Hi, I'd like you to design us a convertible equipment cart. Gigging musicians, photographers and office movers keep telling us they own a flat dolly, a push cart and an upright hand truck, and never have the right one in the van. I want one cart that does all three jobs and changes over in seconds without tools or loose pieces. Reckon on 10,000 a year. It has to leave the factory for about 60 euros, so keep that in mind from the start.

It should carry 120 kg of cases that are about 400 mm wide and 400 mm deep. Set short, it takes a 500 mm long case, and set long a 900 mm one, in both cases with something upright at each end to keep the load on. People push it at 700 mm above the floor or higher, and will shove with 250 N when it sticks on a sill. Tipped upright, it has to go up and down stairs with the same load. It must stay put, loaded, on a 5 degree ramp. Folded, it has to fit a space 850 x 600 x 300 mm in a car boot, and it should pass a 600 mm doorway whichever way its wheels point. One person lifts it in and out, so 14 kg at most. It lives in vans that reach 50 °C in summer, and nobody wants to pump up a tyre before a show.

We're an ordinary metal-goods firm: machining, laser cutting, press work, welding, tube work and painting in house, a toolroom, and the usual moulders, foundries, extruders, forges, spring makers and hardware dealers within reach.

## Design

**What the three jobs ask of one frame**

The load is 120 kg, or 1,177 N. It rests on four wheels as a cart and on two as a hand truck, where each wheel carries (120 + 12.85) × 9.81 / 2 = 652 N. A 250 N shove at the grip is the second load case. The third is the hand truck's nose with a 400 mm deep case standing on it. The program enters more than the brief asks: 1,335 N on the bed, 300 N on a handle and 60 °C.

**Getting 900 mm of bed into an 850 mm boot**

A fixed bed for a 900 mm case is already too long. A bed hinged in the middle would fold deck to deck, but at a deck height of 230 mm the halves stack to 460 mm, against 300 allowed. So the bed telescopes. Two 25 mm square outer rails, 610 mm long, take 20 mm square inner rails, which carry the front frame. The stroke is 410 mm and leaves 155 mm of overlap.

With all the load over the rail mouths and the casters pointing forward, the front wheels carry 1,177 × 518 / 970 = 628 N. That is 628 × 452 / 2 = 142 N·m in each inner rail, and over a section modulus of 725 mm³ it gives 196 MPa. S355 steel (355 MPa) takes that; S235 would have little left for bumps. Aluminium would save weight, but steel meets 14 kg, welds easily and suits the 60 euro aim better.

A snap button in the left rail catches at five places, 102.5 mm apart. The tubes have 1 mm of play for coating and sliding. An M8 clamp screw under each rail mouth takes it out by pressing the inner rail against the roof of the outer one.

A centre bar with its own sliding extension supports soft loads. The extension has ten catches, 50 mm apart, and rests on a saddle on the front bar when pulled out.

**Ends that stand up and fold away**

Loose end frames would get lost, so each end has a U-shaped handle of 20 mm square tube on two pivot bolts. The front one has 1.5 mm walls; the rear one, which is the hand truck's nose, has 2 mm. The rear one folds between the rails and the front one above it. Their reach, 587 and 604 mm, keeps the folded grips within the frame and puts the raised ones about 804 and 844 mm above the floor.

Each leg runs 50 mm past its pivot as a tail. A sprung plunger in the tail, 38 mm from the pivot, rides up a ramp and drops into a bracket when the handle is upright. A cable joins the two plungers of a handle, so one hand frees both. The tail then stands 0.3 mm from a fixed stop, so coating and welding errors don't keep the plunger out of its hole.

A 250 N shove on the front handle gives 250 × 604 / 2 = 75.5 N·m in each leg, about 127 MPa at the pivot hole. The hand truck is harder on the lock: the case leans on the folded front handle, which puts its centre 232 mm from the pivot, so each plunger sees 1,177 × 232 / (2 × 38) = 3.6 kN.

**Wheels for sills, stairs and doorways**

The rear wheels are 200 mm in diameter, for sills and stairs. Air tyres are ruled out, so polyurethane foam is cast round a polypropylene hub. Two bent legs carry the axle, and their sloping fronts serve as skids on stair edges.

The axle is a 16 x 2 mm tube with a stub in each end, about 0.39 kg together. A solid 16 mm bar from end to end would weigh 0.63 kg with its ends turned down, and that turning would be on a long piece.

The front has two 100 mm swivel casters, 360 mm apart. Swung sideways, each reaches 75 mm past its stem, so the cart is 510 mm wide at worst. The left one has a tread brake.

**How the pieces are made at 10,000 a year**

- Straight tubes and bars are sawn from stock and drilled in jigs, so holes stay clear of corners and ends are square.
- Handles and legs are bent on a CNC bender, with one radius each: 40 and 32 mm. In the rear handle's thicker wall, a cutter through the plunger hole sinks the spring's seat by 0.5 mm, so both handles share their lock parts.
- The four lock brackets are blanked and formed from 2 mm strip. That asks for one thickness and rounded bends.
- Plungers and pivot bolts are cold headed and hardened. Stub axles are headed, then turned only where the bearings and clip sit.
- Clamp bosses are turned and tapped from bar.
- Hubs and knobs are injection moulded, with even walls and draft. Springs are coiled and grip strips die-cut.
- Both frames are MIG welded in jigs and powder coated, with the pivot holes, clamp threads and wheel journals masked.

Casters, bearings, snap buttons, tube plugs, wire rope, clips, screws, washers and nuts are bought. Making our own casters would need tooling for parts that the trade sells ready made.

**Putting it together**

Weld and coat the frames. Push in the snap buttons, slide the extension into the centre bar, then slide the frames together. Press in the plugs and stick on the grip strips. Fit springs, plungers and clips to the handles and swage the cables. Bolt on the rear handle, then the front one. Screw in the clamp knobs, mount the rear wheels with their clips, and bolt on the casters. Try every lock and the brake.

**Check against the brief**

- **120 kg:** met at rest with both handles up, at 196 MPa in the inner rails. With the bed open and everything over the rail mouths they would yield in a bump of about 1.8 g, so long loads must be spread until these rails, too, are of S500MC: a doubled load gives 2 × 196 = 392 MPa, against 500. Bumps are to be tested, and so is the full load on a folded front handle, which passes part of it to the centre bar and its ties.
- **Cases of 500 and 900 mm:** met, with about 590 and 1,000 mm clear between the upright ends. The 400 mm width fits too: it overhangs the 325 mm bed by 37.5 mm a side, 30 mm above the rear tyres.
- **Push height of 700 mm:** met, 804 mm at the lower grip.
- **250 N shove:** to be tested. The handle tube is fine, but I estimate up to 280 MPa in the front stop blocks at 300 N, and the front brackets are the doubtful spot. First samples get a proof load, with the second handle lock built in: the blocks no longer help then, and each front plunger takes 250 × 604 / (2 × 38) = 2.0 kN.
- **Upright on stairs with 120 kg:** not met yet, and still to be tested. Each leg of the rear handle sees 1,177 × 232 / 2 = 137 N·m, and a hard step can double that. With 1.5 mm walls that would be 2 × 231 = 462 MPa, beyond S355, so this handle is of S500MC, with a yield strength of 500 MPa, and has 2 mm walls. Its section modulus at the pivot hole is 707 mm³, which brings the doubled stress to 2 × 137,000 / 707, or about 388 MPa. Its 40 mm bends need a trial in that steel, and its locks a check at 7.2 kN. Tipping the full load back from upright takes about 1,177 × 350 / 945 = 436 N at the caster beam, even with the bed open, which is a lot for one person. To cut that to 1,177 × 350 / 1,587 = 260 N with the bed open, the front handle must also lock in line with the bed, on its plungers alone. The blocks that now halt it upright, the front bar and the centre extension must then clear its tails and cable. That layout has still to be worked out.
- **5 degree ramp:** not met with one brake, and to be tested with three. It needs 132.85 × 9.81 × sin 5° = 114 N; I estimate 230 N from the brake, but only if enough load stands over that caster. Both rear wheels need brakes too; braked wheels then bear at least half the weight wherever the load stands along the bed, and a grip of 114 / 652 = 0.17 will do. Their shoes, and a pedal that clears the skids and the stair edges, have still to be worked out.
- **Folded space:** met, 741 x 510 x 255 mm against 850 x 600 x 300 mm, with the casters and wing nuts at their worst.
- **600 mm doorway:** met, 510 mm.
- **14 kg:** to be weighed again with the changes. The model has 12.85 kg, of which the rear handle's thicker walls take about 1.5 m × 0.23 kg/m = 0.35 kg. That leaves 1.15 kg for the rear brakes, end stops and second handle lock.
- **50 °C:** to be tested. New bearing seats are at least 0.16 mm tight at mid-depth and lose about 0.12 mm, so they still grip, but polypropylene relaxes with time.
- **No tools, no loose pieces, no pumping:** the first and last are met, by hand knobs, cable-released locks and foam tyres. Loose pieces are not ruled out yet: both slides can pull right out until they have end stops, and the clamp screws come out after 13 turns. The screws must instead go in before the frames are slid together, while their tips can still be upset through the rail mouths. The time for a changeover is to be tested.
- **60 euros:** not costed. Stock steel tube, headed pins and bought casters serve it, but every piece and work step, those still missing included, has to be priced before release.

I accept some trade-offs. The rear handle must fold first, and it blocks the centre extension while folded. With the front handle folded, the load lies on that handle, 20 mm above the rails. Pressing a button at the last catch lets its slide pull right out. This one I don't accept: both slides need an end stop that the button doesn't free. It has still to be worked out, since it must go in after the frames are slid together, and a long slot for a pin would slit the inner rails, which need their closed section. The front handle locks only upright, so the hand truck is held by the caster beam for now. Nothing is sealed, the plain 6001 bearings included.

**Not yet safe on slopes and stairs**

The model that follows still lacks the end stops, rear brakes, second handle lock, captive clamp screws and stronger inner rails. All five hold up its release.

design.py (build123d, millimetres) builds the pieces and their assembly, and ends with product, the parts list, where each made piece names the folder of its shop programs. Its other words: bodies: what moves as one, the first standing still; joins: how the copies of a body hold; joints: a tree, each at 0 in the pose drawn; stops: copies that meet at the end of a range; loops: pins that close a linkage; followers: pushed along until they touch; rolls: how it runs on the floor; springs: their two ends; cables: drawn only; order: each copy with the way it comes from, and how far; show: about six seconds of the product at work; along: threaded on before the wire is fixed; carries: the load of its use; yearly: how many are made in a year; spec: the ratings, loads, sizes and flows of such a product; tolerances: datums, sizes and fits that matter, by piece. Part 1 of 2:

FILE: design.py
"""Convertible equipment cart: a telescoping bed, two folding handles, two wheels and two casters."""

from collections import namedtuple
from math import asin, cos, degrees, radians, sin, sqrt, tan

from build123d import *


Tube = namedtuple("Tube", "size wall r")
Spring = namedtuple("Spring", "wire outer active_coils free_length fitted_length")
Clip = namedtuple("Clip", "groove outside t")
Rim = namedtuple("Rim", "r half seat lip")

# Square tube; the big one comes with its inner seam scarfed, so that the inner one slides in it
BIG, INNER, SMALL, SLIM = Tube(25, 2, 3), Tube(20, 2, 3), Tube(20, 1.5, 2), Tube(16, 1.5, 2)
HALF, HALF_BORE, INNER_BORE = SMALL.size / 2, SMALL.size / 2 - SMALL.wall, INNER.size - 2 * INNER.wall

# Main frame; x runs forward from the rails' rear ends
DECK, BED_W, RAIL_L = 230, 325, 610
RAIL_Y, RAIL_Z = (BED_W - BIG.size) / 2, DECK - BIG.size / 2
INSIDE, UNDER = BED_W / 2 - BIG.size, DECK - BIG.size
TIE_D, TIE_L, TIE_XS = 14, 306, (240, 485)
CENTRE_X, CENTRE_L = 43, 545
SKID_REAR, SKID_KNEE, SKID_FRONT = 106, 292, 402
SKID_Z, SKID_SLOPE, SKID_R = 82, 28, 32
STRIP_X, STRIP_L, STRIP_W, STRIP_T, STRIP_R = 58, 512, 19, 1, 2

# Front frame and centre extension
SLEEVE_L, POST_X, POST_L, FRONT_BAR_Z = 45, 625, 60, 195
BEAM_L, BLOCK_L = 412, 38
BUSH_D, BUSH_BORE, BUSH_HOLE = 18, 13, 18.25
INNER_L, STROKE = 610, 410
EXTENSION_L, EXTENSION_STROKE = 555, 450
BED_STEPS, EXTENSION_STEPS = 4, 9  # from catch to catch, shut to open
SADDLE_L, SADDLE_W = 30, 6
FRAME_L, SLIDE_PLAY = RAIL_L + SLEEVE_L, BIG.size - 2 * BIG.wall - INNER.size
BEAM_X, BEAM_Z = POST_X + BIG.size / 2 - HALF, UNDER - POST_L - BIG.size / 2
INNER_X, INNER_Z = FRAME_L - INNER_L, RAIL_Z + SLIDE_PLAY / 2  # the clamps press the inner rails against the roof
EXTENSION_Z, SADDLE_Z = RAIL_Z - SLIDE_PLAY / 2, FRONT_BAR_Z + SLIM.size / 2  # the extension lies on the floor, and on the saddle
SADDLE_H = EXTENSION_Z - INNER.size / 2 - SADDLE_Z

# Handles; they lock upright just before their tails meet the rear bar and the stop blocks
HANDLE_R, TAIL, LOCK_ARM, WASHER_T = 40, 50, 38, 1.6
STOP_GAP = 0.3  # room for the coat and for welding errors, so that each plunger reaches its hole
LEG_Y, STOP_X = INSIDE - WASHER_T - HALF, HALF + STOP_GAP
REAR_X, REAR_REACH = 28, 587
REAR_DROOP = degrees(asin((RAIL_Z - HALF - UNDER) / (TIE_XS[1] - REAR_X)))  # it lies on the front tie
FRONT_X, FRONT_Z, FRONT_REACH = FRAME_L + STOP_X, DECK + HALF, 604  # folded flat, it lies on the centre bar
FRONT_LIFT = 1.7

# Pivot bolts: the wing nut seats its washer on the shoulder, and a rubber washer takes up the play and slows the handle's fall
PIVOT_D, PIVOT_HOLE, PIVOT_THREAD, PIVOT_THREAD_L, RUN_OUT = 8, 8.15, 6, 12, 1.5
HEAD_D, HEAD_H, SOCKET, SOCKET_DEPTH = 14, 4, 4, 2.5  # for a 4 mm hex key
WASHER_D, RUBBER_T, SQUEEZE, WING_NUT_H = 18, 4, 0.6, 7.8  # the rubber is drawn squeezed
PIVOT_SHANK, WING_TURNS = BIG.size + WASHER_T + SMALL.size + RUBBER_T - SQUEEZE, (0, 0, 15, 165)

# Lock brackets, from the pivot axis and the face that the plunger rides on; the back edge of each is welded to the handle's stop
SHEET, RAMP_X, RAMP_RUN, RAMP_RISE = 2, 10, 10, 6.5
BRACKET_BACK, BRACKET_TOP, BRACKET_DROP = 17, 11, 48
LID_END, SKIRT, SEAM = 14, 21, 0.3
HEEL, LOCK_HOLE = 12, 9.6  # the plunger's taper seats in this hole, with 1 mm of travel left for wear
FOLD, CORNER = 2 * SHEET, SHEET / 2

# Lock plungers, from the middle of the leg
NOSE_D, PILOT_D, STEM_D, NOSE_HOLE, STEM_HOLE = 10, 7, 5, 10.15, 5.2
NOSE_TIP, NOSE_ROOT, STEM_END, LOCK_TRAVEL = 17, 7.5, -23, 6
TAPER_L, TAPER = 6, 7  # degrees a side: too slim to be pushed out by the handle
CABLE_D, CABLE_HOLE, CABLE_GRIP = 2, 2.2, 10
LOCK_SPRING = Spring(1, 9.6, 5, 21, NOSE_ROOT + HALF_BORE)
STEM_CLIP, AXLE_CLIP, CLIP_PLAY = Clip(4, 9, 0.7), Clip(9, 18.5, 1.1), 0.05  # DIN 6799

# Snap buttons, one for the bed and one for the extension; they point to the left, clear of the clamp holes below
BUTTON_X, BUTTON_D, BUTTON_TRAVEL, BUTTON_HOLE, CATCH_HOLE = 60, 8, 5, 8.5, 10
FLANGE_D, FLANGE_T = 11, 1.5
LEAF_T, LEAF_W, LEAF_R, LEAF_TOE, LEAF_L, LEAF_BACK = 0.6, 14, 3, 6, 34, 7
LEAF_FREE, LEAF_PRESS = 20, 0.3  # free, the V stands so high with its flange; it is drawn only so far into the wall
BUTTON_L, LEAF_H = INNER.wall + SLIDE_PLAY / 2 + BUTTON_TRAVEL, INNER_BORE - FLANGE_T

# Clamp knobs
KNOB_X, KNOB_D, KNOB_H, KNOB_WALL, KNOB_BOSS = 588, 34, 8, 2.5, 19
FLUTES, FLUTE_R, FLUTE_DEPTH = 12, 3, 0.8
CLAMP_D, CLAMP_PITCH, CLAMP_L, CLAMP_HOLE = 8, 1.25, 30, 9  # M8
HEX_FLATS, HEX_H = 13, 5.3  # ISO 4017 M8
BOSS_D, BOSS_L, BOSS_EDGE = 18, 12, 1
KNOB_Z = INNER_Z - INNER.size / 2 - CLAMP_L
KNOB_SPRING = Spring(1, 11, 4, 20, UNDER - BOSS_L - KNOB_Z - KNOB_WALL)

# Tube plugs
PLUG_HEAD = 2
PLUG_WALL, PLUG_PLAY, BIG_PLUG_L, SMALL_PLUG_L = 1.5, 2, 12, 6  # the small one ends clear of the plunger
RIB_T, RIB_PITCH, RIB_GRIP = 1, 2.5, 0.2  # the ribs are drawn as they lie folded in the tube

# Rear wheels
WHEEL_R, WHEEL_W, WHEEL_Y, TYRE_SHOULDER, TYRE_STEP = 100, 48, 200, 10, 1.5
GROOVES, GROOVE_PITCH, GROOVE_R = 4, 8, 1.5
REAR_RIM = Rim(68, 24, 60, 3)
HUB_WALL, HUB_FACE, HUB_BOSS, DRAFT = 3, 13, 34, 1
POCKETS, POCKET_ANGLE, HUB_TURN = 4, 54, 8
LEDGE_R, LEDGE_Z, LEDGE_W = 58.5, 19.5, 3  # a step round the inside of each flange
BEARING_BORE, BEARING_D, BEARING_W = 12, 28, 8  # 6001
SEAT_D, SEAT_BAND, SEAT_DRAFT, SEAT_LEAD = BEARING_D - 0.24, 0.08, 0.5, 0.6  # at half depth; still tight in a hot van
SEAT_FLOORS = BEARING_W - REAR_RIM.half, HUB_FACE - BEARING_W

# Axle; it lies in the outside of the skids' rear bend
AXLE_D, AXLE_END, AXLE_EDGE = 16, 218, 0.5
AXLE_WALL, AXLE_L = 2, 332  # a tube with a stub axle in each end
JOURNAL_D, TENON_D, TENON_L, END_PLAY = BEARING_BORE - 0.02, 11.8, 30, 0.5
AXLE_X = SKID_REAR + SKID_R - sqrt((SKID_R + (SLIM.size + AXLE_D) / 2) ** 2 - (SKID_Z + SKID_R - WHEEL_R) ** 2)
SHOULDER_Y, CLIP_Y = WHEEL_Y - REAR_RIM.half, WHEEL_Y + HUB_FACE + END_PLAY

# Casters, from the swivel axis at the height of the wheel's axle
CASTER_R, CASTER_W, CASTER_Y, TRAIL, SWIVELLED = 50, 25, 180, 25, -8
CASTER_RIM, CASTER_BOSS, CASTER_WEB = Rim(37, 12, 33, 2.5), 18, 3.5
CASTER_STEM, CASTER_STEM_L, CASTER_TOP = 12, 40, BEAM_Z - BIG.size / 2 - CASTER_R  # M12
FORK_GAP, FORK_T, FORK_DROP, FORK_HEEL, CROWN_R, CROWN_Z = 30, 2, 12, 5, 26, 62
RIVET_D, RIVET_HEAD, RIVET_HEAD_H, FORK_OUT = 8, 14, 4, FORK_GAP / 2 + FORK_T
STEM_SOCKET, RUNNING = 6, 0.2  # for a 6 mm hex key, which holds the stem against its nut

# Tread brake of the left caster: a slot in the rocker draws the shoe's pin toward the axle, and on past centre
LEVER_L, LEVER_W, LEVER_T, LEVER_FLARE, LEVER_TILT = 76, 13, 2, 17, 40
SHOE_W, SHOE_T, SHOE_GAP, SHOE_LEAN, BRAKE_HEEL = 14, 3, 1, 3, 13
PIN_D, SLOT_Y, PAST_CENTRE = 4, 9.5, 8
LEVER_Z, DEAD_CENTRE = FORK_OUT + SHOE_T + RUNNING, LEVER_TILT + SHOE_LEAN
PIN_Y, BRAKE_TURN = SLOT_Y / cos(radians(DEAD_CENTRE)), DEAD_CENTRE + PAST_CENTRE
SHOE_TRAVEL = PIN_Y - SLOT_Y  # all but SHOE_GAP of it squeezes the tread

UP, DOWN = (Align.CENTER, Align.CENTER, Align.MIN), (Align.CENTER, Align.CENTER, Align.MAX)
CUT = Mode.SUBTRACT
SIDES = (-1, 1)  # right, left


def outward(side, x, y, z):
    """A place y from the middle on that side, whose z points out of the cart."""
    return Pos(x, side * y, z) * Rot(-90 * side, 0, 0)


def section(tube):
    with BuildSketch() as walls:
        RectangleRounded(tube.size, tube.size, tube.r)
        RectangleRounded(tube.size - 2 * tube.wall, tube.size - 2 * tube.wall, tube.r - tube.wall, mode=CUT)
    return walls.sketch


def straight(tube, length, under=(), left=(), across=()):
    """Square tube along +x, with holes (x, d) in its floor, in its left side and across both sides."""
    with BuildPart() as piece:
        with BuildSketch(Plane.YZ):
            add(section(tube))
        extrude(amount=length)
        for x, d in under:
            with Locations((x, 0, 0)):
                Cylinder(d / 2, tube.size, align=DOWN, mode=CUT)
        for x, d in left:
            with Locations(outward(1, x, 0, 0)):
                Cylinder(d / 2, tube.size, align=UP, mode=CUT)
        for x, d in across:
            with Locations(outward(1, x, 0, 0)):
                Hole(d / 2)
    return piece.part


def bent(tube, corners, radius):
    """Square tube bent in the XY plane."""
    with BuildPart() as piece:
        with BuildLine() as path:
            FilletPolyline(corners, radius=radius)
        with BuildSketch(Plane(path.line @ 0, x_dir=(0, 0, 1), z_dir=path.line % 0)):
            add(section(tube))
        sweep()
    return piece.part


def strip(corners, radius, t):
    """The edge of a bent strip, which lies left of its corners."""
    with BuildSketch() as edge:
        with BuildLine():
            FilletPolyline(corners, radius=radius)
            offset(amount=t, side=Side.LEFT)
        make_face()
    return edge.sketch


def free_corners(part):
    """The edges across a bracket's plates at their free ends, behind x = 0."""
    return [e for e in part.edges().filter_by(Axis.Y) if e.center().X < 0]


def outline(points):
    """A face through (x, y) points; a third number rounds that corner."""
    with BuildSketch() as face:
        Polygon(*(p[:2] for p in points), align=None)
        for x, y, r in (p for p in points if len(p) == 3):
            fillet(face.vertices().sort_by_distance((x, y))[0], r)
    return face.sketch


def turned(points):
    """An outline of (r, z) points revolved about z."""
    with BuildPart() as piece:
        with BuildSketch(Plane.XZ):
            add(outline(points))
        revolve(axis=Axis.Z)
    return piece.part


def ring(outside, bore, length):
    return turned([(bore / 2, 0), (outside / 2, 0), (outside / 2, length), (bore / 2, length)])


def both_sides(points):
    """A half outline, followed by its mirror image in z."""
    return points + [(r, -z, *rest) for r, z, *rest in reversed(points) if z]


def coil(spring):
    return ring(spring.outer, spring.outer - 2 * spring.wire, spring.fitted_length)


# Frames

# Both sides' rails are drilled alike; only the left ones get a button
RAIL_HOLES = {"left": [(INNER_X + BUTTON_X + k * STROKE / BED_STEPS, CATCH_HOLE) for k in range(BED_STEPS + 1)],
              "under": [(KNOB_X, CLAMP_HOLE)], "across": [(REAR_X, PIVOT_HOLE)]}
CENTRE_HOLES = {"left": [(BUTTON_X + k * EXTENSION_STROKE / EXTENSION_STEPS, CATCH_HOLE) for k in range(EXTENSION_STEPS + 1)]}
SLIDER_HOLES = {"left": [(BUTTON_X, BUTTON_HOLE)]}
BEAM_HOLES = {"across": [(BEAM_L / 2 + s * CASTER_Y, BUSH_HOLE) for s in SIDES]}
REAR_BAR_L, FRONT_BAR_L = BED_W - 2 * SHEET, 2 * RAIL_Y - SMALL.size
SKID_PATH = [(SKID_REAR, UNDER), (SKID_REAR, SKID_Z), (SKID_KNEE, SKID_Z),
             (SKID_FRONT, SKID_Z + (SKID_FRONT - SKID_KNEE) * tan(radians(SKID_SLOPE))), (SKID_FRONT, UNDER)]


def make_outer_rail():
    return straight(BIG, RAIL_L, **RAIL_HOLES)


def make_centre_bar():
    return straight(BIG, CENTRE_L, **CENTRE_HOLES)


def make_end_cap():
    """It closes the centre bar and stops the extension."""
    with BuildPart() as cap:
        with BuildSketch():
            RectangleRounded(BIG.size, BIG.size, BIG.r)
        extrude(amount=SHEET)
    return cap.part


def make_rear_bar():
    return straight(SLIM, REAR_BAR_L)


def make_tie():
    with BuildPart() as tie:
        Cylinder(TIE_D / 2, TIE_L)
    return tie.part


def make_skid():
    return bent(SLIM, SKID_PATH, SKID_R)


def make_axle_tube():
    return ring(AXLE_D, AXLE_D - 2 * AXLE_WALL, AXLE_L)


def stub_profile(stock=0):
    """From the middle of the cart outward: tenon, collar and journal."""
    collar, journal, tenon, root = AXLE_D / 2, JOURNAL_D / 2 + stock, TENON_D / 2, AXLE_L / 2
    return [(0, root - TENON_L), (tenon, root - TENON_L, 1), (tenon, root), (collar, root), (collar, SHOULDER_Y + stock),
            (journal, SHOULDER_Y + stock), (journal, AXLE_END + stock), (0, AXLE_END + stock)]


def make_stub_axle():
    with BuildPart() as stub:
        add(turned(stub_profile()))
        chamfer(stub.edges().group_by(Axis.Z)[-1], AXLE_EDGE)
        with Locations((0, 0, CLIP_Y)):
            add(ring(AXLE_D, AXLE_CLIP.groove, AXLE_CLIP.t + CLIP_PLAY), mode=CUT)
    return stub.part


def make_clamp_boss():
    r, bore = BOSS_D / 2, CLAMP_D / 2  # tapped M8
    return turned([(bore, 0), (r - BOSS_EDGE, 0), (r, BOSS_EDGE), (r, BOSS_L), (bore, BOSS_L)])


def make_inner_rail():
    """A pin of the welding jig, in the button's hole, sets it the right way up."""
    return straight(INNER, INNER_L, **SLIDER_HOLES)


def make_centre_extension():
    return straight(INNER, EXTENSION_L, **SLIDER_HOLES)


def make_sleeve():
    return straight(BIG, SLEEVE_L)


def make_post():
    return straight(SMALL, POST_L)


def make_front_bar():
    return straight(SLIM, FRONT_BAR_L)


def make_saddle():
    """On the front bar, it carries the extension level when that is pulled out."""
    with BuildPart() as saddle:
        Box(SADDLE_W, SADDLE_L, SADDLE_H)
    return saddle.part


def make_stop_block():
    return straight(INNER, BLOCK_L)


def make_caster_beam():
    return straight(BIG, BEAM_L, **BEAM_HOLES)


def make_stem_bush():
    """Welded through the beam and dressed flush, it takes the grip of the stem's nut."""
    return ring(BUSH_D, BUSH_BORE, BIG.size)


def make_grip_strip():
    with BuildPart() as tape:
        with BuildSketch():
            RectangleRounded(STRIP_L, STRIP_W, STRIP_R)
        extrude(amount=STRIP_T)
    return tape.part


# Handles and their locks


def handle_path(reach):
    return [(-TAIL, -LEG_Y), (reach, -LEG_Y), (reach, LEG_Y), (-TAIL, LEG_Y)]


def handle(reach, tube):
    """The pivot axis is y; the plungers sit in the tails behind it."""
    with BuildPart() as piece:
        add(bent(tube, handle_path(reach), HANDLE_R))
        with BuildSketch(Plane.XZ):
            Circle(PIVOT_HOLE / 2)
            with Locations((-LOCK_ARM, 0)):
                Circle(STEM_HOLE / 2)
        extrude(amount=INSIDE, both=True, mode=CUT)
        # The cutter goes on to the spring's seat, which it sinks in a thicker wall
        with Locations(*(outward(s, -LOCK_ARM, LEG_Y - HALF_BORE, 0) for s in SIDES)):
            Cylinder(NOSE_HOLE / 2, SMALL.size, align=UP, mode=CUT)
    return piece.part


def make_rear_handle():
    return handle(REAR_REACH, INNER)


def make_front_handle():
    return handle(FRONT_REACH, SMALL)


def wrap_path(inner, outer):
    """A bracket from above: lock plate, ramp, end wall and outer plate."""
    end = RAMP_X + RAMP_RUN
    return [(-inner, 0), (RAMP_X, 0), (end, RAMP_RISE), (end, BIG.size), (-outer, BIG.size)]


def wrap(path, top):
    with BuildPart() as piece:
        with BuildSketch(Plane.XY.offset(top)):
            add(strip(path, FOLD, SHEET))
        extrude(amount=-top - BRACKET_DROP)
        with Locations(outward(1, 0, 0, -LOCK_ARM)):
            Cylinder(LOCK_HOLE / 2, FOLD, mode=CUT)
    return piece.part


REAR_WRAP, REAR_TOP = wrap_path(STOP_X, STOP_X + SLIM.size), UNDER - RAIL_Z  # its outer plate closes the rear bar
FRONT_WRAP = wrap_path(BRACKET_BACK + HEEL, BRACKET_BACK)
# A front bracket is welded all along its back edge: the step on the sleeve's round corner, a relief, the sleeve's end and the stop block
STEP_Z = -HALF - BIG.r + sqrt(BIG.r**2 - (BIG.r - SHEET) ** 2)
GUSSET = [(-BRACKET_BACK, BRACKET_TOP), (-BRACKET_BACK - HEEL, STEP_Z + SHEET), (-BRACKET_BACK - HEEL, STEP_Z)]
STEP = [(-STOP_X - 3 * CORNER, STEP_Z), (-STOP_X, STEP_Z + SHEET), (-STOP_X, -BRACKET_DROP)]
SKIRT_EDGE = [(RAMP_RISE + FOLD, -BRACKET_DROP), (BIG.size - FOLD - CORNER, REAR_TOP - SKIRT)]
LID = [(-BRACKET_BACK, SHEET + SEAM, CORNER), (RAMP_X - CORNER, SHEET + SEAM), (LID_END, RAMP_RISE - CORNER)]


def make_rear_bracket(side):
    with BuildPart() as bracket:
        add(wrap(REAR_WRAP, REAR_TOP))
        with BuildSketch(Plane.YZ):
            Polygon(*reversed(SKIRT_EDGE), (BIG.size, -BRACKET_DROP), (BIG.size, REAR_TOP - SKIRT), align=None)
        extrude(amount=BRACKET_DROP, both=True, mode=CUT)
        fillet(free_corners(bracket), CORNER)
        if side > 0:
            mirror(about=Plane.XZ, mode=Mode.REPLACE)
    return bracket.part


def make_front_bracket(side):
    with BuildPart() as bracket:
        add(wrap(FRONT_WRAP, BRACKET_TOP))
        with BuildSketch(Plane.XZ):
            Polygon(*GUSSET, *STEP, (BIG.size, -BRACKET_DROP), (BIG.size, BRACKET_TOP), align=None)
        extrude(amount=BIG.size, both=True, mode=Mode.INTERSECT)
        fillet(free_corners(bracket), CORNER)
        with Locations((LID_END + SHEET, BIG.size, BRACKET_TOP)):  # a relief beside the lid's bend
            Box(BRACKET_DROP, FOLD, FOLD, align=Align.MAX, mode=CUT)
        with BuildSketch(Plane((-BRACKET_BACK, BIG.size - FOLD, BRACKET_TOP - FOLD), (0, 1, 0), (1, 0, 0))):
            Circle(FOLD)
            Circle(SHEET, mode=CUT)
            Rectangle(FOLD, FOLD, align=Align.MIN, mode=Mode.INTERSECT)
        extrude(amount=BRACKET_BACK + LID_END)
        with BuildSketch(Plane.XY.offset(BRACKET_TOP)):
            add(outline([*LID, (LID_END, BIG.size - FOLD), (-BRACKET_BACK, BIG.size - FOLD)]))
        extrude(amount=-SHEET)
        with Locations(outward(1, 0, 0, 0)):
            Hole(PIVOT_HOLE / 2)
        if side < 0:
            mirror(about=Plane.XZ, mode=Mode.REPLACE)
    return bracket.part


def plunger_profile():
    nose, pilot, stem, shoulder = NOSE_D / 2, PILOT_D / 2, STEM_D / 2, LOCK_TRAVEL - HALF_BORE
    return [(0, NOSE_TIP), (nose - TAPER_L * tan(radians(TAPER)), NOSE_TIP, 1), (nose, NOSE_TIP - TAPER_L), (nose, NOSE_ROOT),
            (pilot, NOSE_ROOT, 0.3), (pilot, shoulder), (stem, shoulder), (stem, STEM_END), (0, STEM_END)]


def make_plunger():
    """Its nose points along +z; the cable is swaged into the stem."""
    groove = STEM_CLIP.t + CLIP_PLAY
    with BuildPart() as plunger:
        add(turned(plunger_profile()))
        with Locations((0, 0, -HALF - groove)):
            add(ring(STEM_D, STEM_CLIP.groove, groove), mode=CUT)
        with Locations((0, 0, STEM_END)):
            Cylinder(CABLE_HOLE / 2, CABLE_GRIP, align=UP, mode=CUT)
    return plunger.part


def make_lock_spring():
    return coil(LOCK_SPRING)


def pivot_profile(tip_d=PIVOT_THREAD):
    head, shank, tip, end = HEAD_D / 2, PIVOT_D / 2, tip_d / 2, -PIVOT_SHANK - PIVOT_THREAD_L
    return [(0, HEAD_H), (head, HEAD_H, HEAD_H - 1), (head, 0), (shank, 0), (shank, -PIVOT_SHANK),
            (tip, -PIVOT_SHANK), (tip, end), (0, end)]

def make_pivot_bolt():
    with BuildPart() as bolt:
        add(turned(pivot_profile()))
        with BuildSketch(Plane.XY.offset(HEAD_H)):
            RegularPolygon(SOCKET / 2, 6, major_radius=False)
        extrude(amount=-SOCKET_DEPTH, mode=CUT)
    return bolt.part


# Clamps


def make_knob():
    """Moulded over the head of the clamp screw."""
    r, boss, lean = KNOB_D / 2, KNOB_BOSS / 2, tan(radians(2 * DRAFT)) * KNOB_H
    bottom = -HEX_H - KNOB_WALL
    rim = bottom + KNOB_H
    with BuildPart() as knob:
        add(turned([(0, bottom), (r - lean, bottom, 3), (r, rim), (r - KNOB_WALL, rim), (r - KNOB_WALL - lean, -HEX_H, 1),
                    (boss + lean, -HEX_H, 1), (boss, KNOB_WALL, 1), (0, KNOB_WALL)]))
        with Locations((0, 0, rim)), PolarLocations(r + FLUTE_R - FLUTE_DEPTH, FLUTES, 180 / FLUTES):
            Cone(FLUTE_R + lean, FLUTE_R, KNOB_H, align=DOWN, mode=CUT)
        add(make_clamp_screw(), mode=CUT)
    return knob.part


def make_knob_spring():
    return coil(KNOB_SPRING)


# Wheels


def seat(rim):
    """The groove between a rim's flanges, from the flange's edge inward."""
    inner, step = rim.half - rim.lip, rim.r - rim.lip
    return [(rim.r, inner), (step, inner - 0.3), (rim.seat, inner - 1.5 * (step - rim.seat))]


def tyre_bore(rim, half):
    """A tyre's inside, from the seat outward."""
    return [*reversed(seat(rim)), (rim.r, half - TYRE_STEP)]

def pocket(angle, inset):
    """A sector between the rear hub's boss and rim, centred on +x, with its sides set in by inset."""
    apex, reach = inset / sin(radians(angle / 2)), 2 * REAR_RIM.r
    corners = [(apex + reach, s * reach * tan(radians(angle / 2))) for s in SIDES]
    with BuildSketch() as sector:
        Circle(REAR_RIM.seat - HUB_WALL - 0.5)
        Circle(HUB_BOSS / 2 + 0.2, mode=CUT)
        Polygon((apex, 0), *corners, align=None, mode=Mode.INTERSECT)
        fillet(sector.vertices(), HUB_WALL / 2)
    return sector.sketch


def make_rear_hub():
    """Pockets open outward and inward in turn, so that the web keeps one wall; the bearing seats are moulded to size."""
    rim, boss, bore, (inner, outer) = REAR_RIM, HUB_BOSS / 2, SEAT_D / 2, SEAT_FLOORS
    ledge = [(LEDGE_R, LEDGE_Z, 1.5), (LEDGE_R + LEDGE_W, LEDGE_Z + 1, 1)]
    flange = [(rim.seat - HUB_WALL, HUB_FACE), *ledge, (rim.r - 5, rim.half, 2), (rim.r, rim.half, TYRE_STEP), *seat(rim)]
    lean = (BEARING_W - SEAT_LEAD) / 2 * tan(radians(SEAT_DRAFT))
    seats = [(bore + SEAT_LEAD, -rim.half), (bore + lean, SEAT_LEAD - rim.half), (bore - lean, inner), (bore - 1.4, inner),
             (bore - 1, outer), (bore - lean, outer), (bore + lean, HUB_FACE - SEAT_LEAD), (bore + SEAT_LEAD, HUB_FACE)]
    pockets = [(1, 0, pocket(POCKET_ANGLE, 0)), (-1, 180 / POCKETS, pocket(360 / POCKETS - POCKET_ANGLE, HUB_WALL - 0.5))]
    with BuildPart() as hub:
        add(turned([*both_sides(flange), (boss, -HUB_FACE), (boss - 0.2, -rim.half), *seats]))
        for way, start, sector in pockets:
            with BuildSketch(Plane((0, 0, way * HUB_FACE), (1, 0, 0), (0, 0, -way))):
                with PolarLocations(0, POCKETS, start):
                    add(sector)
            cores = extrude(amount=2 * HUB_FACE - HUB_WALL, taper=DRAFT, mode=Mode.PRIVATE)
            add(cores.fillet(0.8, cores.edges().group_by(Axis.Z)[0 if way > 0 else -1]), mode=CUT)
    return hub.part


def make_rear_tyre():
    """Cast round the hub."""
    half = WHEEL_W / 2
    with BuildPart() as tyre:
        add(turned(both_sides([*tyre_bore(REAR_RIM, half), (REAR_RIM.r + 8, half, TYRE_SHOULDER), (WHEEL_R, half - 1, TYRE_SHOULDER)])))
        with Locations(*((0, 0, (k - (GROOVES - 1) / 2) * GROOVE_PITCH) for k in range(GROOVES))):
            Torus(WHEEL_R, GROOVE_R, mode=CUT)
    return tyre.part


# Bought parts


def make_caster_stem():
    """The swivel's fixed half: kingpin, upper race and threaded stem."""
    r, race, top, end = CASTER_STEM / 2, CROWN_R - 2, CASTER_TOP, CASTER_TOP + CASTER_STEM_L
    kingpin = [(0, CROWN_Z - 9), (r + 4, CROWN_Z - 9), (r + 4, CROWN_Z - 7.2), (r, CROWN_Z - 7.2), (r, CROWN_Z + 0.2)]
    with BuildPart() as stem:
        add(turned([*kingpin, (race, CROWN_Z + 0.2), (race, top - 2, 4), (2 * r, top - 2), (2 * r, top), (r, top), (r, end), (0, end)]))
        with BuildSketch(Plane.XY.offset(end)):
            RegularPolygon(STEM_SOCKET / 2, 6, major_radius=False)
        extrude(amount=-STEM_SOCKET, mode=CUT)
    return stem.part


AXLE = outward(-1, -TRAIL, 0, 0)  # in a fork: y is up, z points to the rocker's side
SHOE, LEVER = Rot(0, 0, SHOE_LEAN), Pos(0, 0, LEVER_Z) * Rot(0, 0, -LEVER_TILT)


def fork(heel, head):
    """Its legs reach heel behind the axle at the top; the axle is a rivet, with one head at the height head."""
    skirt, pin, dome = CROWN_Z - 12, RIVET_D / 2, RIVET_HEAD / 2
    with BuildPart() as piece:
        add(turned([(0, skirt - 24), (FORK_OUT - 1, skirt - 24), (CROWN_R, skirt, 10), (CROWN_R, CROWN_Z, 3), (0, CROWN_Z)]))
        with BuildSketch(Plane.YZ):
            add(outline(both_sides([(-FORK_DROP, FORK_OUT), (CROWN_Z - 3, FORK_OUT, 4)])), rotation=90)
        extrude(amount=-2 * TRAIL)
        with BuildSketch(Plane.XZ):
            add(outline([(-TRAIL - 14, -FORK_DROP, 2), (-TRAIL + 13, -FORK_DROP, 2), (8, skirt - 6, 15), (CROWN_R, skirt),
                         (CROWN_R, CROWN_Z), (-TRAIL - heel, CROWN_Z, 4)]))
        extrude(amount=CROWN_R, both=True, mode=Mode.INTERSECT)
        with Locations((CROWN_R - 9, 0, CROWN_Z - 7)):
            Box(4 * TRAIL, FORK_GAP, 2 * CROWN_Z, align=(Align.MAX, Align.CENTER, Align.MAX), mode=CUT)
        Hole((CASTER_STEM + RUNNING) / 2)
        top, bottom = head + RIVET_HEAD_H, -FORK_OUT - RIVET_HEAD_H
        with Locations(AXLE):
            add(turned([(0, bottom), (dome, bottom, 3.5), (dome, -FORK_OUT), (pin, -FORK_OUT),
                        (pin, head), (dome, head), (dome, top, 3.5), (0, top)]))
    return piece.part


def make_caster_fork():
    return fork(FORK_HEEL, FORK_OUT)


def make_brake_fork():
    """A window in each leg guides the shoe and takes the wheel's drag off it."""
    with BuildPart() as piece:
        add(fork(BRAKE_HEEL, LEVER_Z + LEVER_T + RUNNING))
        with Locations(AXLE * SHOE * Pos(0, CASTER_R + SHOE_GAP - SHOE_TRAVEL / 2, 0)):
            Box(SHOE_W + RUNNING, 2 * SHOE_T + SHOE_TRAVEL + RUNNING, 2 * FORK_OUT, mode=CUT)
    return piece.part


def make_brake_shoe():
    """A strip that slides on the fork's leg, with its top bent over the tread."""
    top, out = CASTER_R + SHOE_GAP + SHOE_T, FORK_OUT + RUNNING / 2 + SHOE_T
    with BuildPart() as shoe:
        with BuildSketch(Plane.YZ):
            add(strip([(top, -FORK_OUT), (top, out), (-SHOE_W / 2, out)], 2 * SHOE_T, SHOE_T))
        extrude(amount=SHOE_W / 2, both=True)
        with BuildSketch():
            SlotCenterPoint((0, SHOE_TRAVEL / 2), (0, SHOE_TRAVEL), RIVET_D + RUNNING)
        extrude(amount=out, mode=CUT)
        with Locations((0, PIN_Y, out)):
            Cylinder(PIN_D / 2, LEVER_T, align=UP)
    return shoe.part


def make_brake_lever():
    """Trodden on at its rear end, it sets the brake; the ends of its slot are its stops."""
    half, off, on = LEVER_L / 2, -SLOT_Y * tan(radians(DEAD_CENTRE)), SLOT_Y * tan(radians(PAST_CENTRE))
    with BuildPart() as lever:
        with BuildSketch(Plane.XZ):
            add(strip([(-half, LEVER_FLARE), (LEVER_FLARE - half, 0), (half - LEVER_FLARE, 0), (half, LEVER_FLARE)], 20, LEVER_T))
        extrude(amount=LEVER_W / 2, both=True)
        with BuildSketch():
            SlotOverall(LEVER_L, LEVER_W)
        extrude(amount=2 * LEVER_FLARE, mode=Mode.INTERSECT)
        with BuildSketch():
            Circle(SLOT_Y)
            SlotCenterPoint(((off + on) / 2, SLOT_Y), (on, SLOT_Y), PIN_D + 3 * LEVER_T)
        extrude(amount=LEVER_T)
        with BuildSketch():
            Circle((RIVET_D + RUNNING) / 2)
            SlotCenterPoint(((off + on) / 2, SLOT_Y), (on, SLOT_Y), PIN_D)
        extrude(amount=LEVER_T, mode=CUT)
    return lever.part


def make_caster_hub():
    rim, boss, half, web = CASTER_RIM, CASTER_BOSS / 2, FORK_GAP / 2 - END_PLAY, CASTER_WEB / 2
    dish = rim.seat - rim.lip
    return turned(both_sides([((RIVET_D + RUNNING) / 2, half), (boss, half), (boss + 0.4, web, web), (dish - 0.3, web, web),
                              (dish, rim.half / 2), (rim.r - 5, rim.half, 1.5), (rim.r, rim.half, 1), *seat(rim)]))


def make_caster_tyre():
    half = CASTER_W / 2
    return turned(both_sides([*tyre_bore(CASTER_RIM, half), (CASTER_RIM.r + 2, half, 2), (CASTER_R, half, 10)]))


def make_button():
    """It comes riveted to its V spring."""
    pin, flange, tip = BUTTON_D / 2, FLANGE_D / 2, -FLANGE_T - BUTTON_L
    return turned([(0, tip), (pin, tip, 3), (pin, -FLANGE_T), (flange, -FLANGE_T, 0.4), (flange, 0, 0.4), (0, 0)])


def make_button_spring():
    with BuildPart() as leaf:
        with BuildSketch(Plane.XZ):
            add(strip([(-LEAF_TOE, 0), (LEAF_L, 0), (LEAF_L, LEAF_BACK), (0, LEAF_H + LEAF_PRESS)], LEAF_R, LEAF_T))
        extrude(amount=LEAF_W / 2, both=True)
    return leaf.part


def plug(tube, length):
    """Thin ribs round the skirt fold back in the tube and grip it."""
    bore = tube.size - 2 * tube.wall
    skirt, rib = bore - PLUG_PLAY, bore + RIB_GRIP
    with BuildPart() as piece:
        with BuildSketch():
            RectangleRounded(tube.size, tube.size, tube.r)
        extrude(amount=PLUG_HEAD)
        fillet(piece.edges().group_by(Axis.Z)[-1], PLUG_HEAD / 2)
        with BuildSketch():
            RectangleRounded(skirt, skirt, PLUG_WALL)
        extrude(amount=-length)
        with BuildSketch(*(Plane.XY.offset(-k * RIB_PITCH) for k in range(1, int(length / RIB_PITCH) + 1))):
            RectangleRounded(rib, rib, PLUG_WALL)
        extrude(amount=-RIB_T)
        with BuildSketch():
            RectangleRounded(skirt - 2 * PLUG_WALL, skirt - 2 * PLUG_WALL, PLUG_WALL)
        extrude(amount=-length, mode=CUT)
    return piece.part


def hex_bolt(d, length):
    with BuildPart() as bolt:
        with BuildSketch():
            RegularPolygon(HEX_FLATS / 2, 6, major_radius=False)
        extrude(amount=HEX_H)
        Cylinder(d / 2, length, align=DOWN)
    return bolt.part


def make_clamp_screw():
    return hex_bolt(CLAMP_D, CLAMP_L).rotate(Axis.X, 180)


def lock_nut(d, flats, high, overall):
    with BuildPart() as nut:  # ISO 7040
        with BuildSketch():
            RegularPolygon(flats / 2, 6, major_radius=False)
        extrude(amount=high)
        Cylinder(0.47 * flats, overall, align=UP)
        Hole(d / 2)
    return nut.part


def make_wing_nut():
    with BuildPart() as nut:  # DIN 315 M6; its nylon ring is left out
        Cone(6, 4.8, WING_NUT_H, align=UP)
        with BuildSketch(Plane.XZ):
            Polygon((4, 2.8), (9, 2.8), (15, 13.8), (10.2, 15.6), (4, WING_NUT_H), align=None)
            mirror(about=Plane.YZ)
        extrude(amount=1.2, both=True)
        Hole(PIVOT_THREAD / 2)
    return nut.part


def e_clip(clip):
    with BuildPart() as piece:
        add(ring(clip.outside, clip.groove, clip.t))
        Box(clip.outside, 0.8 * clip.groove, 2 * clip.t, align=(Align.MIN, Align.CENTER, Align.CENTER), mode=CUT)
    return piece.part


# Places


def crosswise(x, y, z):
    """A tube that runs from y to the left."""
    return Pos(x, y, z) * Rot(0, 0, 90)


def copies(piece, places):
    return [place * piece for place in places]


def raised(places, z):
    return [place * Pos(0, 0, z) for place in places]


rear_pose = Pos(REAR_X, 0, RAIL_Z) * Rot(0, REAR_DROOP, 0)
front_pose = Pos(FRONT_X, 0, FRONT_Z) * Rot(0, FRONT_LIFT, 0) * Rot(0, 0, 180)
legs = [(rear_pose, s) for s in SIDES] + [(front_pose, -s) for s in SIDES]
locks = [pose * outward(s, -LOCK_ARM, LEG_Y, 0) for pose, s in legs]
pivots = [outward(s, x, LEG_Y, z) for x, z in ((REAR_X, RAIL_Z), (FRONT_X, FRONT_Z)) for s in SIDES]
sliders = [Pos(INNER_X, s * RAIL_Y, INNER_Z) for s in SIDES] + [Pos(CENTRE_X, 0, EXTENSION_Z)]
buttons = [place * outward(-1, BUTTON_X, INNER_BORE / 2 - LEAF_H, 0) for place in sliders[1:]]
knobs = [Pos(KNOB_X, s * RAIL_Y, KNOB_Z) for s in SIDES]
wheels = [outward(s, AXLE_X, WHEEL_Y, WHEEL_R) for s in SIDES]
swivels = [Pos(BEAM_X, s * CASTER_Y, CASTER_R) * Rot(0, 0, SWIVELLED) for s in SIDES]
casters = [place * AXLE for place in swivels]
shoe, brake = casters[1] * SHOE, casters[1] * LEVER

if __name__ == "__main__":
    block_x, block_z = FRAME_L - HALF, UNDER - HALF
    big_ends = [Pos(0, s * RAIL_Y, RAIL_Z) * Rot(0, -90, 0) for s in SIDES] + [outward(s, BEAM_X, BEAM_L / 2, BEAM_Z) for s in SIDES]
    small_ends = [pose * Pos(-TAIL, s * LEG_Y, 0) * Rot(0, -90, 0) for pose, s in legs]
    thick_ends = [outward(s, block_x, y, block_z) for y in (BED_W / 2, BLOCK_L - BED_W / 2) for s in SIDES]
    thick_ends += [sliders[2] * Pos(EXTENSION_L, 0, 0) * Rot(0, 90, 0)]
    bolts = raised(pivots, HALF + WASHER_T + BIG.size)
    washers = raised(bolts, -PIVOT_SHANK - WASHER_T)
    bearings = [place * Pos(0, 0, z) for place in wheels for z in (-REAR_RIM.half, SEAT_FLOORS[1])]

    assembly = Compound(children=[
        *copies(make_outer_rail(), [Pos(0, s * RAIL_Y, RAIL_Z) for s in SIDES]),  # Outer rail
        crosswise(REAR_X + STOP_X + SLIM.size / 2, -REAR_BAR_L / 2, UNDER - SLIM.size / 2) * make_rear_bar(),  # Rear bar-1
        *copies(make_tie(), [outward(1, x, 0, UNDER - TIE_D / 2) for x in TIE_XS]),  # Tie
        Pos(CENTRE_X, 0, RAIL_Z) * make_centre_bar(),  # Centre bar-1
        Pos(CENTRE_X, 0, RAIL_Z) * Rot(0, -90, 0) * make_end_cap(),  # End cap-1
        *copies(make_skid(), [Pos(0, s * RAIL_Y, 0) * Rot(90, 0, 0) for s in SIDES]),  # Skid
        outward(1, AXLE_X, -AXLE_L / 2, WHEEL_R) * make_axle_tube(),  # Axle tube-1
        *copies(make_stub_axle(), [outward(s, AXLE_X, 0, WHEEL_R) for s in SIDES]),  # Stub axle
        *copies(make_clamp_boss(), [Pos(KNOB_X, s * RAIL_Y, UNDER - BOSS_L) for s in SIDES]),  # Clamp boss
        Pos(REAR_X, -INSIDE, RAIL_Z) * Rot(0, 0, 180) * make_rear_bracket(-1),  # Right rear bracket-1
        Pos(REAR_X, INSIDE, RAIL_Z) * Rot(0, 0, 180) * make_rear_bracket(1),  # Left rear bracket-1
        *copies(make_grip_strip(), [Pos(STRIP_X + STRIP_L / 2, s * RAIL_Y, DECK) for s in SIDES]),  # Grip strip
        *copies(make_inner_rail(), sliders[:2]),  # Inner rail
        sliders[2] * make_centre_extension(),  # Centre extension-1
        *copies(make_sleeve(), [Pos(RAIL_L, s * RAIL_Y, RAIL_Z) for s in SIDES]),  # Sleeve
        *copies(make_post(), [Pos(POST_X, s * RAIL_Y, UNDER) * Rot(0, 90, 0) for s in SIDES]),  # Post
        crosswise(POST_X, -FRONT_BAR_L / 2, FRONT_BAR_Z) * make_front_bar(),  # Front bar-1
        Pos(POST_X + (SLIM.size - SADDLE_W) / 2, 0, SADDLE_Z + SADDLE_H / 2) * make_saddle(),  # Saddle-1
        crosswise(BEAM_X, -BEAM_L / 2, BEAM_Z) * Rot(90, 0, 0) * make_caster_beam(),  # Caster beam-1
        *copies(make_stem_bush(), raised(swivels, CASTER_TOP)),  # Stem bush
        *copies(make_stop_block(), [crosswise(block_x, y, block_z) for y in (-BED_W / 2, BED_W / 2 - BLOCK_L)]),  # Stop block
        Pos(FRONT_X, -INSIDE, FRONT_Z) * make_front_bracket(-1),  # Right front bracket-1
        Pos(FRONT_X, INSIDE, FRONT_Z) * make_front_bracket(1),  # Left front bracket-1
        *copies(make_button(), buttons),  # Button
        *copies(make_button_spring(), buttons),  # Button spring
        *copies(make_knob(), knobs),  # Knob
        *copies(hex_bolt(CLAMP_D, CLAMP_L), [place * Rot(180, 0, 0) for place in knobs]),  # Clamp screw
        *copies(make_knob_spring(), raised(knobs, KNOB_WALL)),  # Knob spring
        rear_pose * make_rear_handle(),  # Rear handle-1
        front_pose * make_front_handle(),  # Front handle-1
        *copies(make_plunger(), locks),  # Plunger
        *copies(make_lock_spring(), raised(locks, -HALF_BORE)),  # Lock spring
        *copies(e_clip(STEM_CLIP), raised(locks, -HALF - STEM_CLIP.t)),  # Plunger clip
        *copies(make_pivot_bolt(), bolts),  # Pivot bolt
        *copies(ring(16, 8.4, WASHER_T), raised(pivots, HALF)),  # Pivot spacer
        *copies(ring(WASHER_D, 8.4, RUBBER_T), raised(pivots, -HALF - RUBBER_T)),  # Rubber washer
        *copies(ring(WASHER_D, 6.4, WASHER_T), washers),  # Pivot washer
        *copies(make_wing_nut(), [place * Rot(180, 0, turn) for place, turn in zip(washers, WING_TURNS)]),  # Wing nut
        *copies(plug(BIG, BIG_PLUG_L), big_ends),  # Big plug
        *copies(plug(INNER, SMALL_PLUG_L), small_ends[:2]),  # Short plug
        *copies(plug(SMALL, SMALL_PLUG_L), small_ends[2:]),  # Small plug
        *copies(plug(INNER, BIG_PLUG_L), thick_ends),  # Narrow plug
        *copies(make_rear_hub(), [place * Rot(0, 0, -HUB_TURN) for place in wheels]),  # Rear hub
        *copies(make_rear_tyre(), wheels),  # Rear tyre
        *copies(ring(17.1, BEARING_BORE, BEARING_W), bearings),  # Bearing inner ring
        *copies(ring(BEARING_D, 17.7, BEARING_W), bearings),  # Bearing outer ring
        *copies(e_clip(AXLE_CLIP), raised(wheels, CLIP_Y - WHEEL_Y)),  # Axle clip
        *copies(make_caster_stem(), swivels),  # Caster stem
        swivels[0] * make_caster_fork(),  # Caster fork-1
        swivels[1] * make_brake_fork(),  # Brake fork-1
        *copies(make_caster_hub(), casters),  # Caster hub
        *copies(make_caster_tyre(), casters),  # Caster tyre
        shoe * make_brake_shoe(),  # Brake shoe-1
        brake * make_brake_lever(),  # Brake lever-1

        *copies(lock_nut(CASTER_STEM, 18, 10.8, 14.4), raised(swivels, CASTER_TOP + BIG.size)),  # Stem nut
    ])


def made(material, finish, *names, **more):
    return {name: {"folder": name.lower().replace(" ", "_"), "material": material, "finish": finish, **more} for name in names}


def unit(part, grams, **more):
    return {"bought": part, "material": "steel", "finish": "zinc steel", "grams": grams, **more}


def thread(male, d, pitch, start, end):
    return [{"male": male, "d": d, "pitch": pitch, "from": [0, 0, start], "to": [0, 0, end]}]


def each(name, *numbers):
    return [f"{name}-{k}" for k in numbers]


def point(place, x=0, y=0, z=0):
    return list((place * Pos(x, y, z)).position)


def direction(place, x=0, y=0, z=0):
    return list(Vector(point(place, x, y, z)) - place.position)


def joint(name, kind, on, place, axis, moves=None, **more):
    return {"name": name, "type": kind, "on": on, "moves": moves or name, "at": point(place), "axis": axis, **more}


def stop(name, at, *between):
    return {"joint": name, "at": at, "between": between}


def put(way, travel, *names, **more):
    return {"put": names, "from": way, "travel": travel, **more}


def group(name, first, steps, way, travel, **more):
    return [{"group": name, "steps": [{"put": [first]}, *steps]}, put(way, travel, "@" + name, **more)]


BLACK, RED = "black paint", "#c8352b plastic"
CASTER = "swivel caster 100 x 25, 75 kg, M12 stem, bonded tread; the left one with a side rocker that brakes the tread"
SNAP = f"single-end snap button, {BUTTON_D} mm head riveted to a V spring, {LEAF_FREE} mm high when free, for a {INNER_BORE} mm bore"
FORWARD, BACK, ABOVE, BELOW, LEFT, RIGHT = (1, 0, 0), (-1, 0, 0), (0, 0, 1), (0, 0, -1), (0, 1, 0), (0, -1, 0)

CASTER_LEFT, CASTER_RIGHT = (direction(casters[0], z=z) for z in (-1, 1))
SIDE, BUTTON, FORK = {1: "right", 2: "left"}, {1: "bed button", 2: "centre button"}, {1: "Caster fork-1", 2: "Brake fork-1"}
SLIDER = {1: ("front frame", "Inner rail-2", "Outer rail-2"), 2: ("extension", "Centre extension-1", "Centre bar-1")}
LEG = {1: "right rear", 2: "left rear", 3: "right front", 4: "left front"}
LOCK, BRACKET = {k: f"{leg} lock" for k, leg in LEG.items()}, {k: f"{leg} bracket-1".capitalize() for k, leg in LEG.items()}
HANDLE = {k: leg.split()[1] + " handle" for k, leg in LEG.items()}
OUT, IN = dict(zip(LEG, 2 * (RIGHT, LEFT))), dict(zip(LEG, 2 * (LEFT, RIGHT)))
FRONT_LOCKED, REAR_LOCKED = 90 - FRONT_LIFT, 90 + REAR_DROOP
FRONT_END = FRONT_LOCKED + degrees(STOP_GAP / TAIL)
REAR_END = REAR_LOCKED + degrees(STOP_GAP / (RAIL_Z - UNDER + SLIM.size - SLIM.r))
FRONT_UP, REAR_UP = {"front handle": FRONT_LOCKED}, {"rear handle": REAR_LOCKED}
PRESSED = [0, -BUTTON_TRAVEL, 0]  # a snap button, held in while its tubes are slid together
SLACK, TIGHT = ({"right knob": turn, "left knob": turn} for turn in (-360, 0))


def button_step(k):
    """Squeezed, the snap button is pushed up the tube until its head springs into the hole."""
    return {"put": [f"Button-{k}", f"Button spring-{k}"], "path": [[0, -BUTTON_L, 0], [-BUTTON_X - LEAF_L - 5, 0, 0]]}


def handle_steps(name, pose, *numbers):
    tail, fitting, hanging = list(pose.x_axis.direction * -1), [], []
    for k in numbers:
        fitting += [put(OUT[k], 25, f"Lock spring-{k}"), put(OUT[k], 40, f"Plunger-{k}"),
                    put(FORWARD if k > 2 else BACK, 15, f"Plunger clip-{k}"), put(tail, 15, f"Small plug-{k - 2}" if k > 2 else f"Short plug-{k}")]
        hanging += [put(ABOVE, 25, f"Pivot spacer-{k}"), put(OUT[k], 65, f"Pivot bolt-{k}"),
                    *(put(IN[k], 20, f"{part}-{k}") for part in ("Rubber washer", "Pivot washer", "Wing nut"))]
    return group(name, f"{name.capitalize()}-1", fitting, ABOVE, 50) + hanging


def side_steps(k):
    bearings = [put(way, 30, f"Bearing inner ring-{n}", f"Bearing outer ring-{n}") for way, n in ((IN[k], 2 * k - 1), (OUT[k], 2 * k))]
    caster = [f"Caster stem-{k}", FORK[k], f"Caster hub-{k}", f"Caster tyre-{k}", *(["Brake shoe-1", "Brake lever-1"] if k == 2 else [])]
    return [
        # Knob and rear tyre are moulded in place, not pushed on
        *group(f"{SIDE[k]} knob", f"Clamp screw-{k}", [put(BELOW, 20, f"Knob-{k}"), put(ABOVE, CLAMP_L, f"Knob spring-{k}")], BELOW, CLAMP_L),
        *group(f"{SIDE[k]} wheel", f"Rear hub-{k}", [put(OUT[k], 60, f"Rear tyre-{k}"), *bearings], OUT[k], 60),
        put(BACK, 20, f"Axle clip-{k}"),
        put(BELOW, 50, *caster), put(ABOVE, 25, f"Stem nut-{k}")]


product = {
    "name": "Convertible equipment cart",
    "yearly": 10000,
    "pieces": {
        **made("mild steel S235", BLACK, "Centre bar", "End cap", "Front bar", "Saddle", "Caster beam"),
        **made("mild steel S235", BLACK, "Clamp boss", threads=thread(False, CLAMP_D, CLAMP_PITCH, 0, BOSS_L)),
        **made("structural steel S355", BLACK, "Outer rail", "Inner rail", "Centre extension", "Skid", "Axle tube", "Stem bush"),
        **made("structural steel S355", BLACK, "Rear bar", "Tie", "Sleeve", "Post", "Stop block", "Front handle"),
        **made("high-strength steel S500MC", BLACK, "Rear handle"),
        **made("structural steel S355", BLACK, "Right rear bracket", "Left rear bracket", "Right front bracket", "Left front bracket"),
        **made("bolt steel 23MnB4", "blackened steel", "Pivot bolt",
               threads=thread(True, PIVOT_THREAD, 1, -PIVOT_SHANK - RUN_OUT, -PIVOT_SHANK - PIVOT_THREAD_L)),
        **made("bolt steel 23MnB4", "zinc steel", "Plunger"),
        **made("cold-heading steel C10C", BLACK, "Stub axle"),
        **made("spring steel", "zinc steel", "Lock spring", "Knob spring"),
        **made("PP", RED, "Rear hub"),
        **made("PA6-GF30", "black plastic", "Knob"),
        **made("foam", "black rubber", "Rear tyre"),  # flat-free microcellular polyurethane
        **made("rubber EPDM", "dark grey rubber", "Grip strip"),
        "Caster stem": unit(CASTER, 90, threads=thread(True, CASTER_STEM, 1.75, CASTER_TOP + 5, CASTER_TOP + CASTER_STEM_L)),
        "Caster fork": unit(CASTER, 175),
        "Brake fork": unit(CASTER, 190),
        "Brake shoe": unit(CASTER, 35),
        "Brake lever": unit(CASTER, 22),
        "Caster hub": unit(CASTER, 45, material="PA6", finish=RED),
        "Caster tyre": unit(CASTER, 95, material="rubber NR", finish="black rubber"),
        "Button": unit(SNAP, 4),
        "Button spring": unit(SNAP, 5, material="spring steel", flexible=True),
        **{name: unit(f"ribbed plug for square tube {tube.size} x {tube.size} x {tube.wall}{shank}", 2, material="LDPE", finish="black plastic")
           for name, tube, shank in (("Big plug", BIG, ""), ("Small plug", SMALL, f", short shank of {SMALL_PLUG_L} mm"),
                                     ("Short plug", INNER, f", short shank of {SMALL_PLUG_L} mm"), ("Narrow plug", INNER, ""))},
        "Wing nut": unit("wing nut M6 with a nylon locking insert", 6, threads=thread(False, PIVOT_THREAD, 1, 0, WING_NUT_H)),
        "Pivot washer": unit(f"large washer ISO 7093, 6.4 x {WASHER_D} x {WASHER_T}", 3),
        "Rubber washer": unit(f"rubber washer 8.4 x {WASHER_D} x {RUBBER_T}, 70 Shore A", 1, material="rubber EPDM", finish="black rubber"),
        **{name: {"bought": part} for name, part in {
            "Clamp screw": f"ISO4017 M8x{CLAMP_L}", "Stem nut": "ISO7040 M12", "Pivot spacer": "NYLON M8",
            "Plunger clip": "DIN6799 4", "Axle clip": "DIN6799 9",
            "Bearing inner ring": "BEARING 6001", "Bearing outer ring": "BEARING 6001"}.items()},
    },
    "bodies": {
        "main frame": each("Outer rail", 1, 2),
        "front frame": [
            "Front bar-1", "Saddle-1", "Caster beam-1", BRACKET[3], BRACKET[4], "Button spring-1",
            *each("Big plug", 3, 4), *each("Narrow plug", 1, 2, 3, 4),
            *(f"{name}-{k}" for k in SIDE for name in ("Inner rail", "Sleeve", "Post", "Stop block", "Stem bush", "Caster stem", "Stem nut")),
            *(f"{name}-{k}" for k in (3, 4) for name in ("Pivot bolt", "Pivot spacer", "Rubber washer", "Pivot washer", "Wing nut"))],
        "extension": ["Centre extension-1", "Narrow plug-5", "Button spring-2"],
        "rear handle": ["Rear handle-1", *each("Short plug", 1, 2), *each("Lock spring", 1, 2)],
        "front handle": ["Front handle-1", *each("Small plug", 1, 2), *each("Lock spring", 3, 4)],
        **{LOCK[k]: [f"Plunger-{k}", f"Plunger clip-{k}"] for k in LOCK},
        **{BUTTON[k]: [f"Button-{k}"] for k in BUTTON},
        **{f"{SIDE[k]} knob": [f"Knob-{k}", f"Clamp screw-{k}"] for k in SIDE},
        **{f"{SIDE[k]} wheel": [f"Rear hub-{k}", f"Rear tyre-{k}", *each("Bearing outer ring", 2 * k - 1, 2 * k)] for k in SIDE},
        **{f"{SIDE[k]} swivel": [FORK[k]] for k in SIDE},
        **{f"{SIDE[k]} caster": [f"Caster hub-{k}", f"Caster tyre-{k}"] for k in SIDE},
        "brake": ["Brake lever-1"],
        "brake shoe": ["Brake shoe-1"],
    },
    "joins": [
        # MIG welds
        *([piece, other, "weld"] for k in SIDE for piece, others in (
            (f"Outer rail-{k}", ["Rear bar-1", "Tie-1", "Tie-2", f"Skid-{k}", f"Clamp boss-{k}", BRACKET[k]]),
            ("Rear bar-1", [BRACKET[k]]),
            ("Axle tube-1", [f"Skid-{k}", f"Stub axle-{k}"]),
            ("Caster beam-1", [f"Stem bush-{k}"]),
            (f"Sleeve-{k}", [f"Inner rail-{k}", f"Post-{k}", f"Stop block-{k}", BRACKET[k + 2]]),
            (f"Stop block-{k}", [BRACKET[k + 2]]),
            (f"Post-{k}", ["Front bar-1", "Caster beam-1", f"Stop block-{k}"])) for other in others),
        *(["Centre bar-1", other, "weld"] for other in ("Rear bar-1", "Tie-1", "Tie-2", "End cap-1")),
        ["Front bar-1", "Saddle-1", "weld"],
        *([f"{name}-{k}", tube, "press"] for name, tubes in (
            ("Big plug", [*each("Outer rail", 1, 2), *each("Caster beam", 1, 1)]),
            ("Short plug", each("Rear handle", 1, 1)),
            ("Small plug", each("Front handle", 1, 1)),
            ("Narrow plug", [*each("Stop block", 1, 2, 2, 1), "Centre extension-1"])) for k, tube in enumerate(tubes, 1)),
        *([f"Bearing outer ring-{k}", f"Rear hub-{(k + 1) // 2}", "press"] for k in range(1, 5)),
        *([f"Grip strip-{k}", f"Outer rail-{k}", "glue"] for k in SIDE),  # self-adhesive
        *([f"Knob-{k}", f"Clamp screw-{k}", "overmould"] for k in SIDE),
        *([f"Rear tyre-{k}", f"Rear hub-{k}", "overmould"] for k in SIDE),
    ],
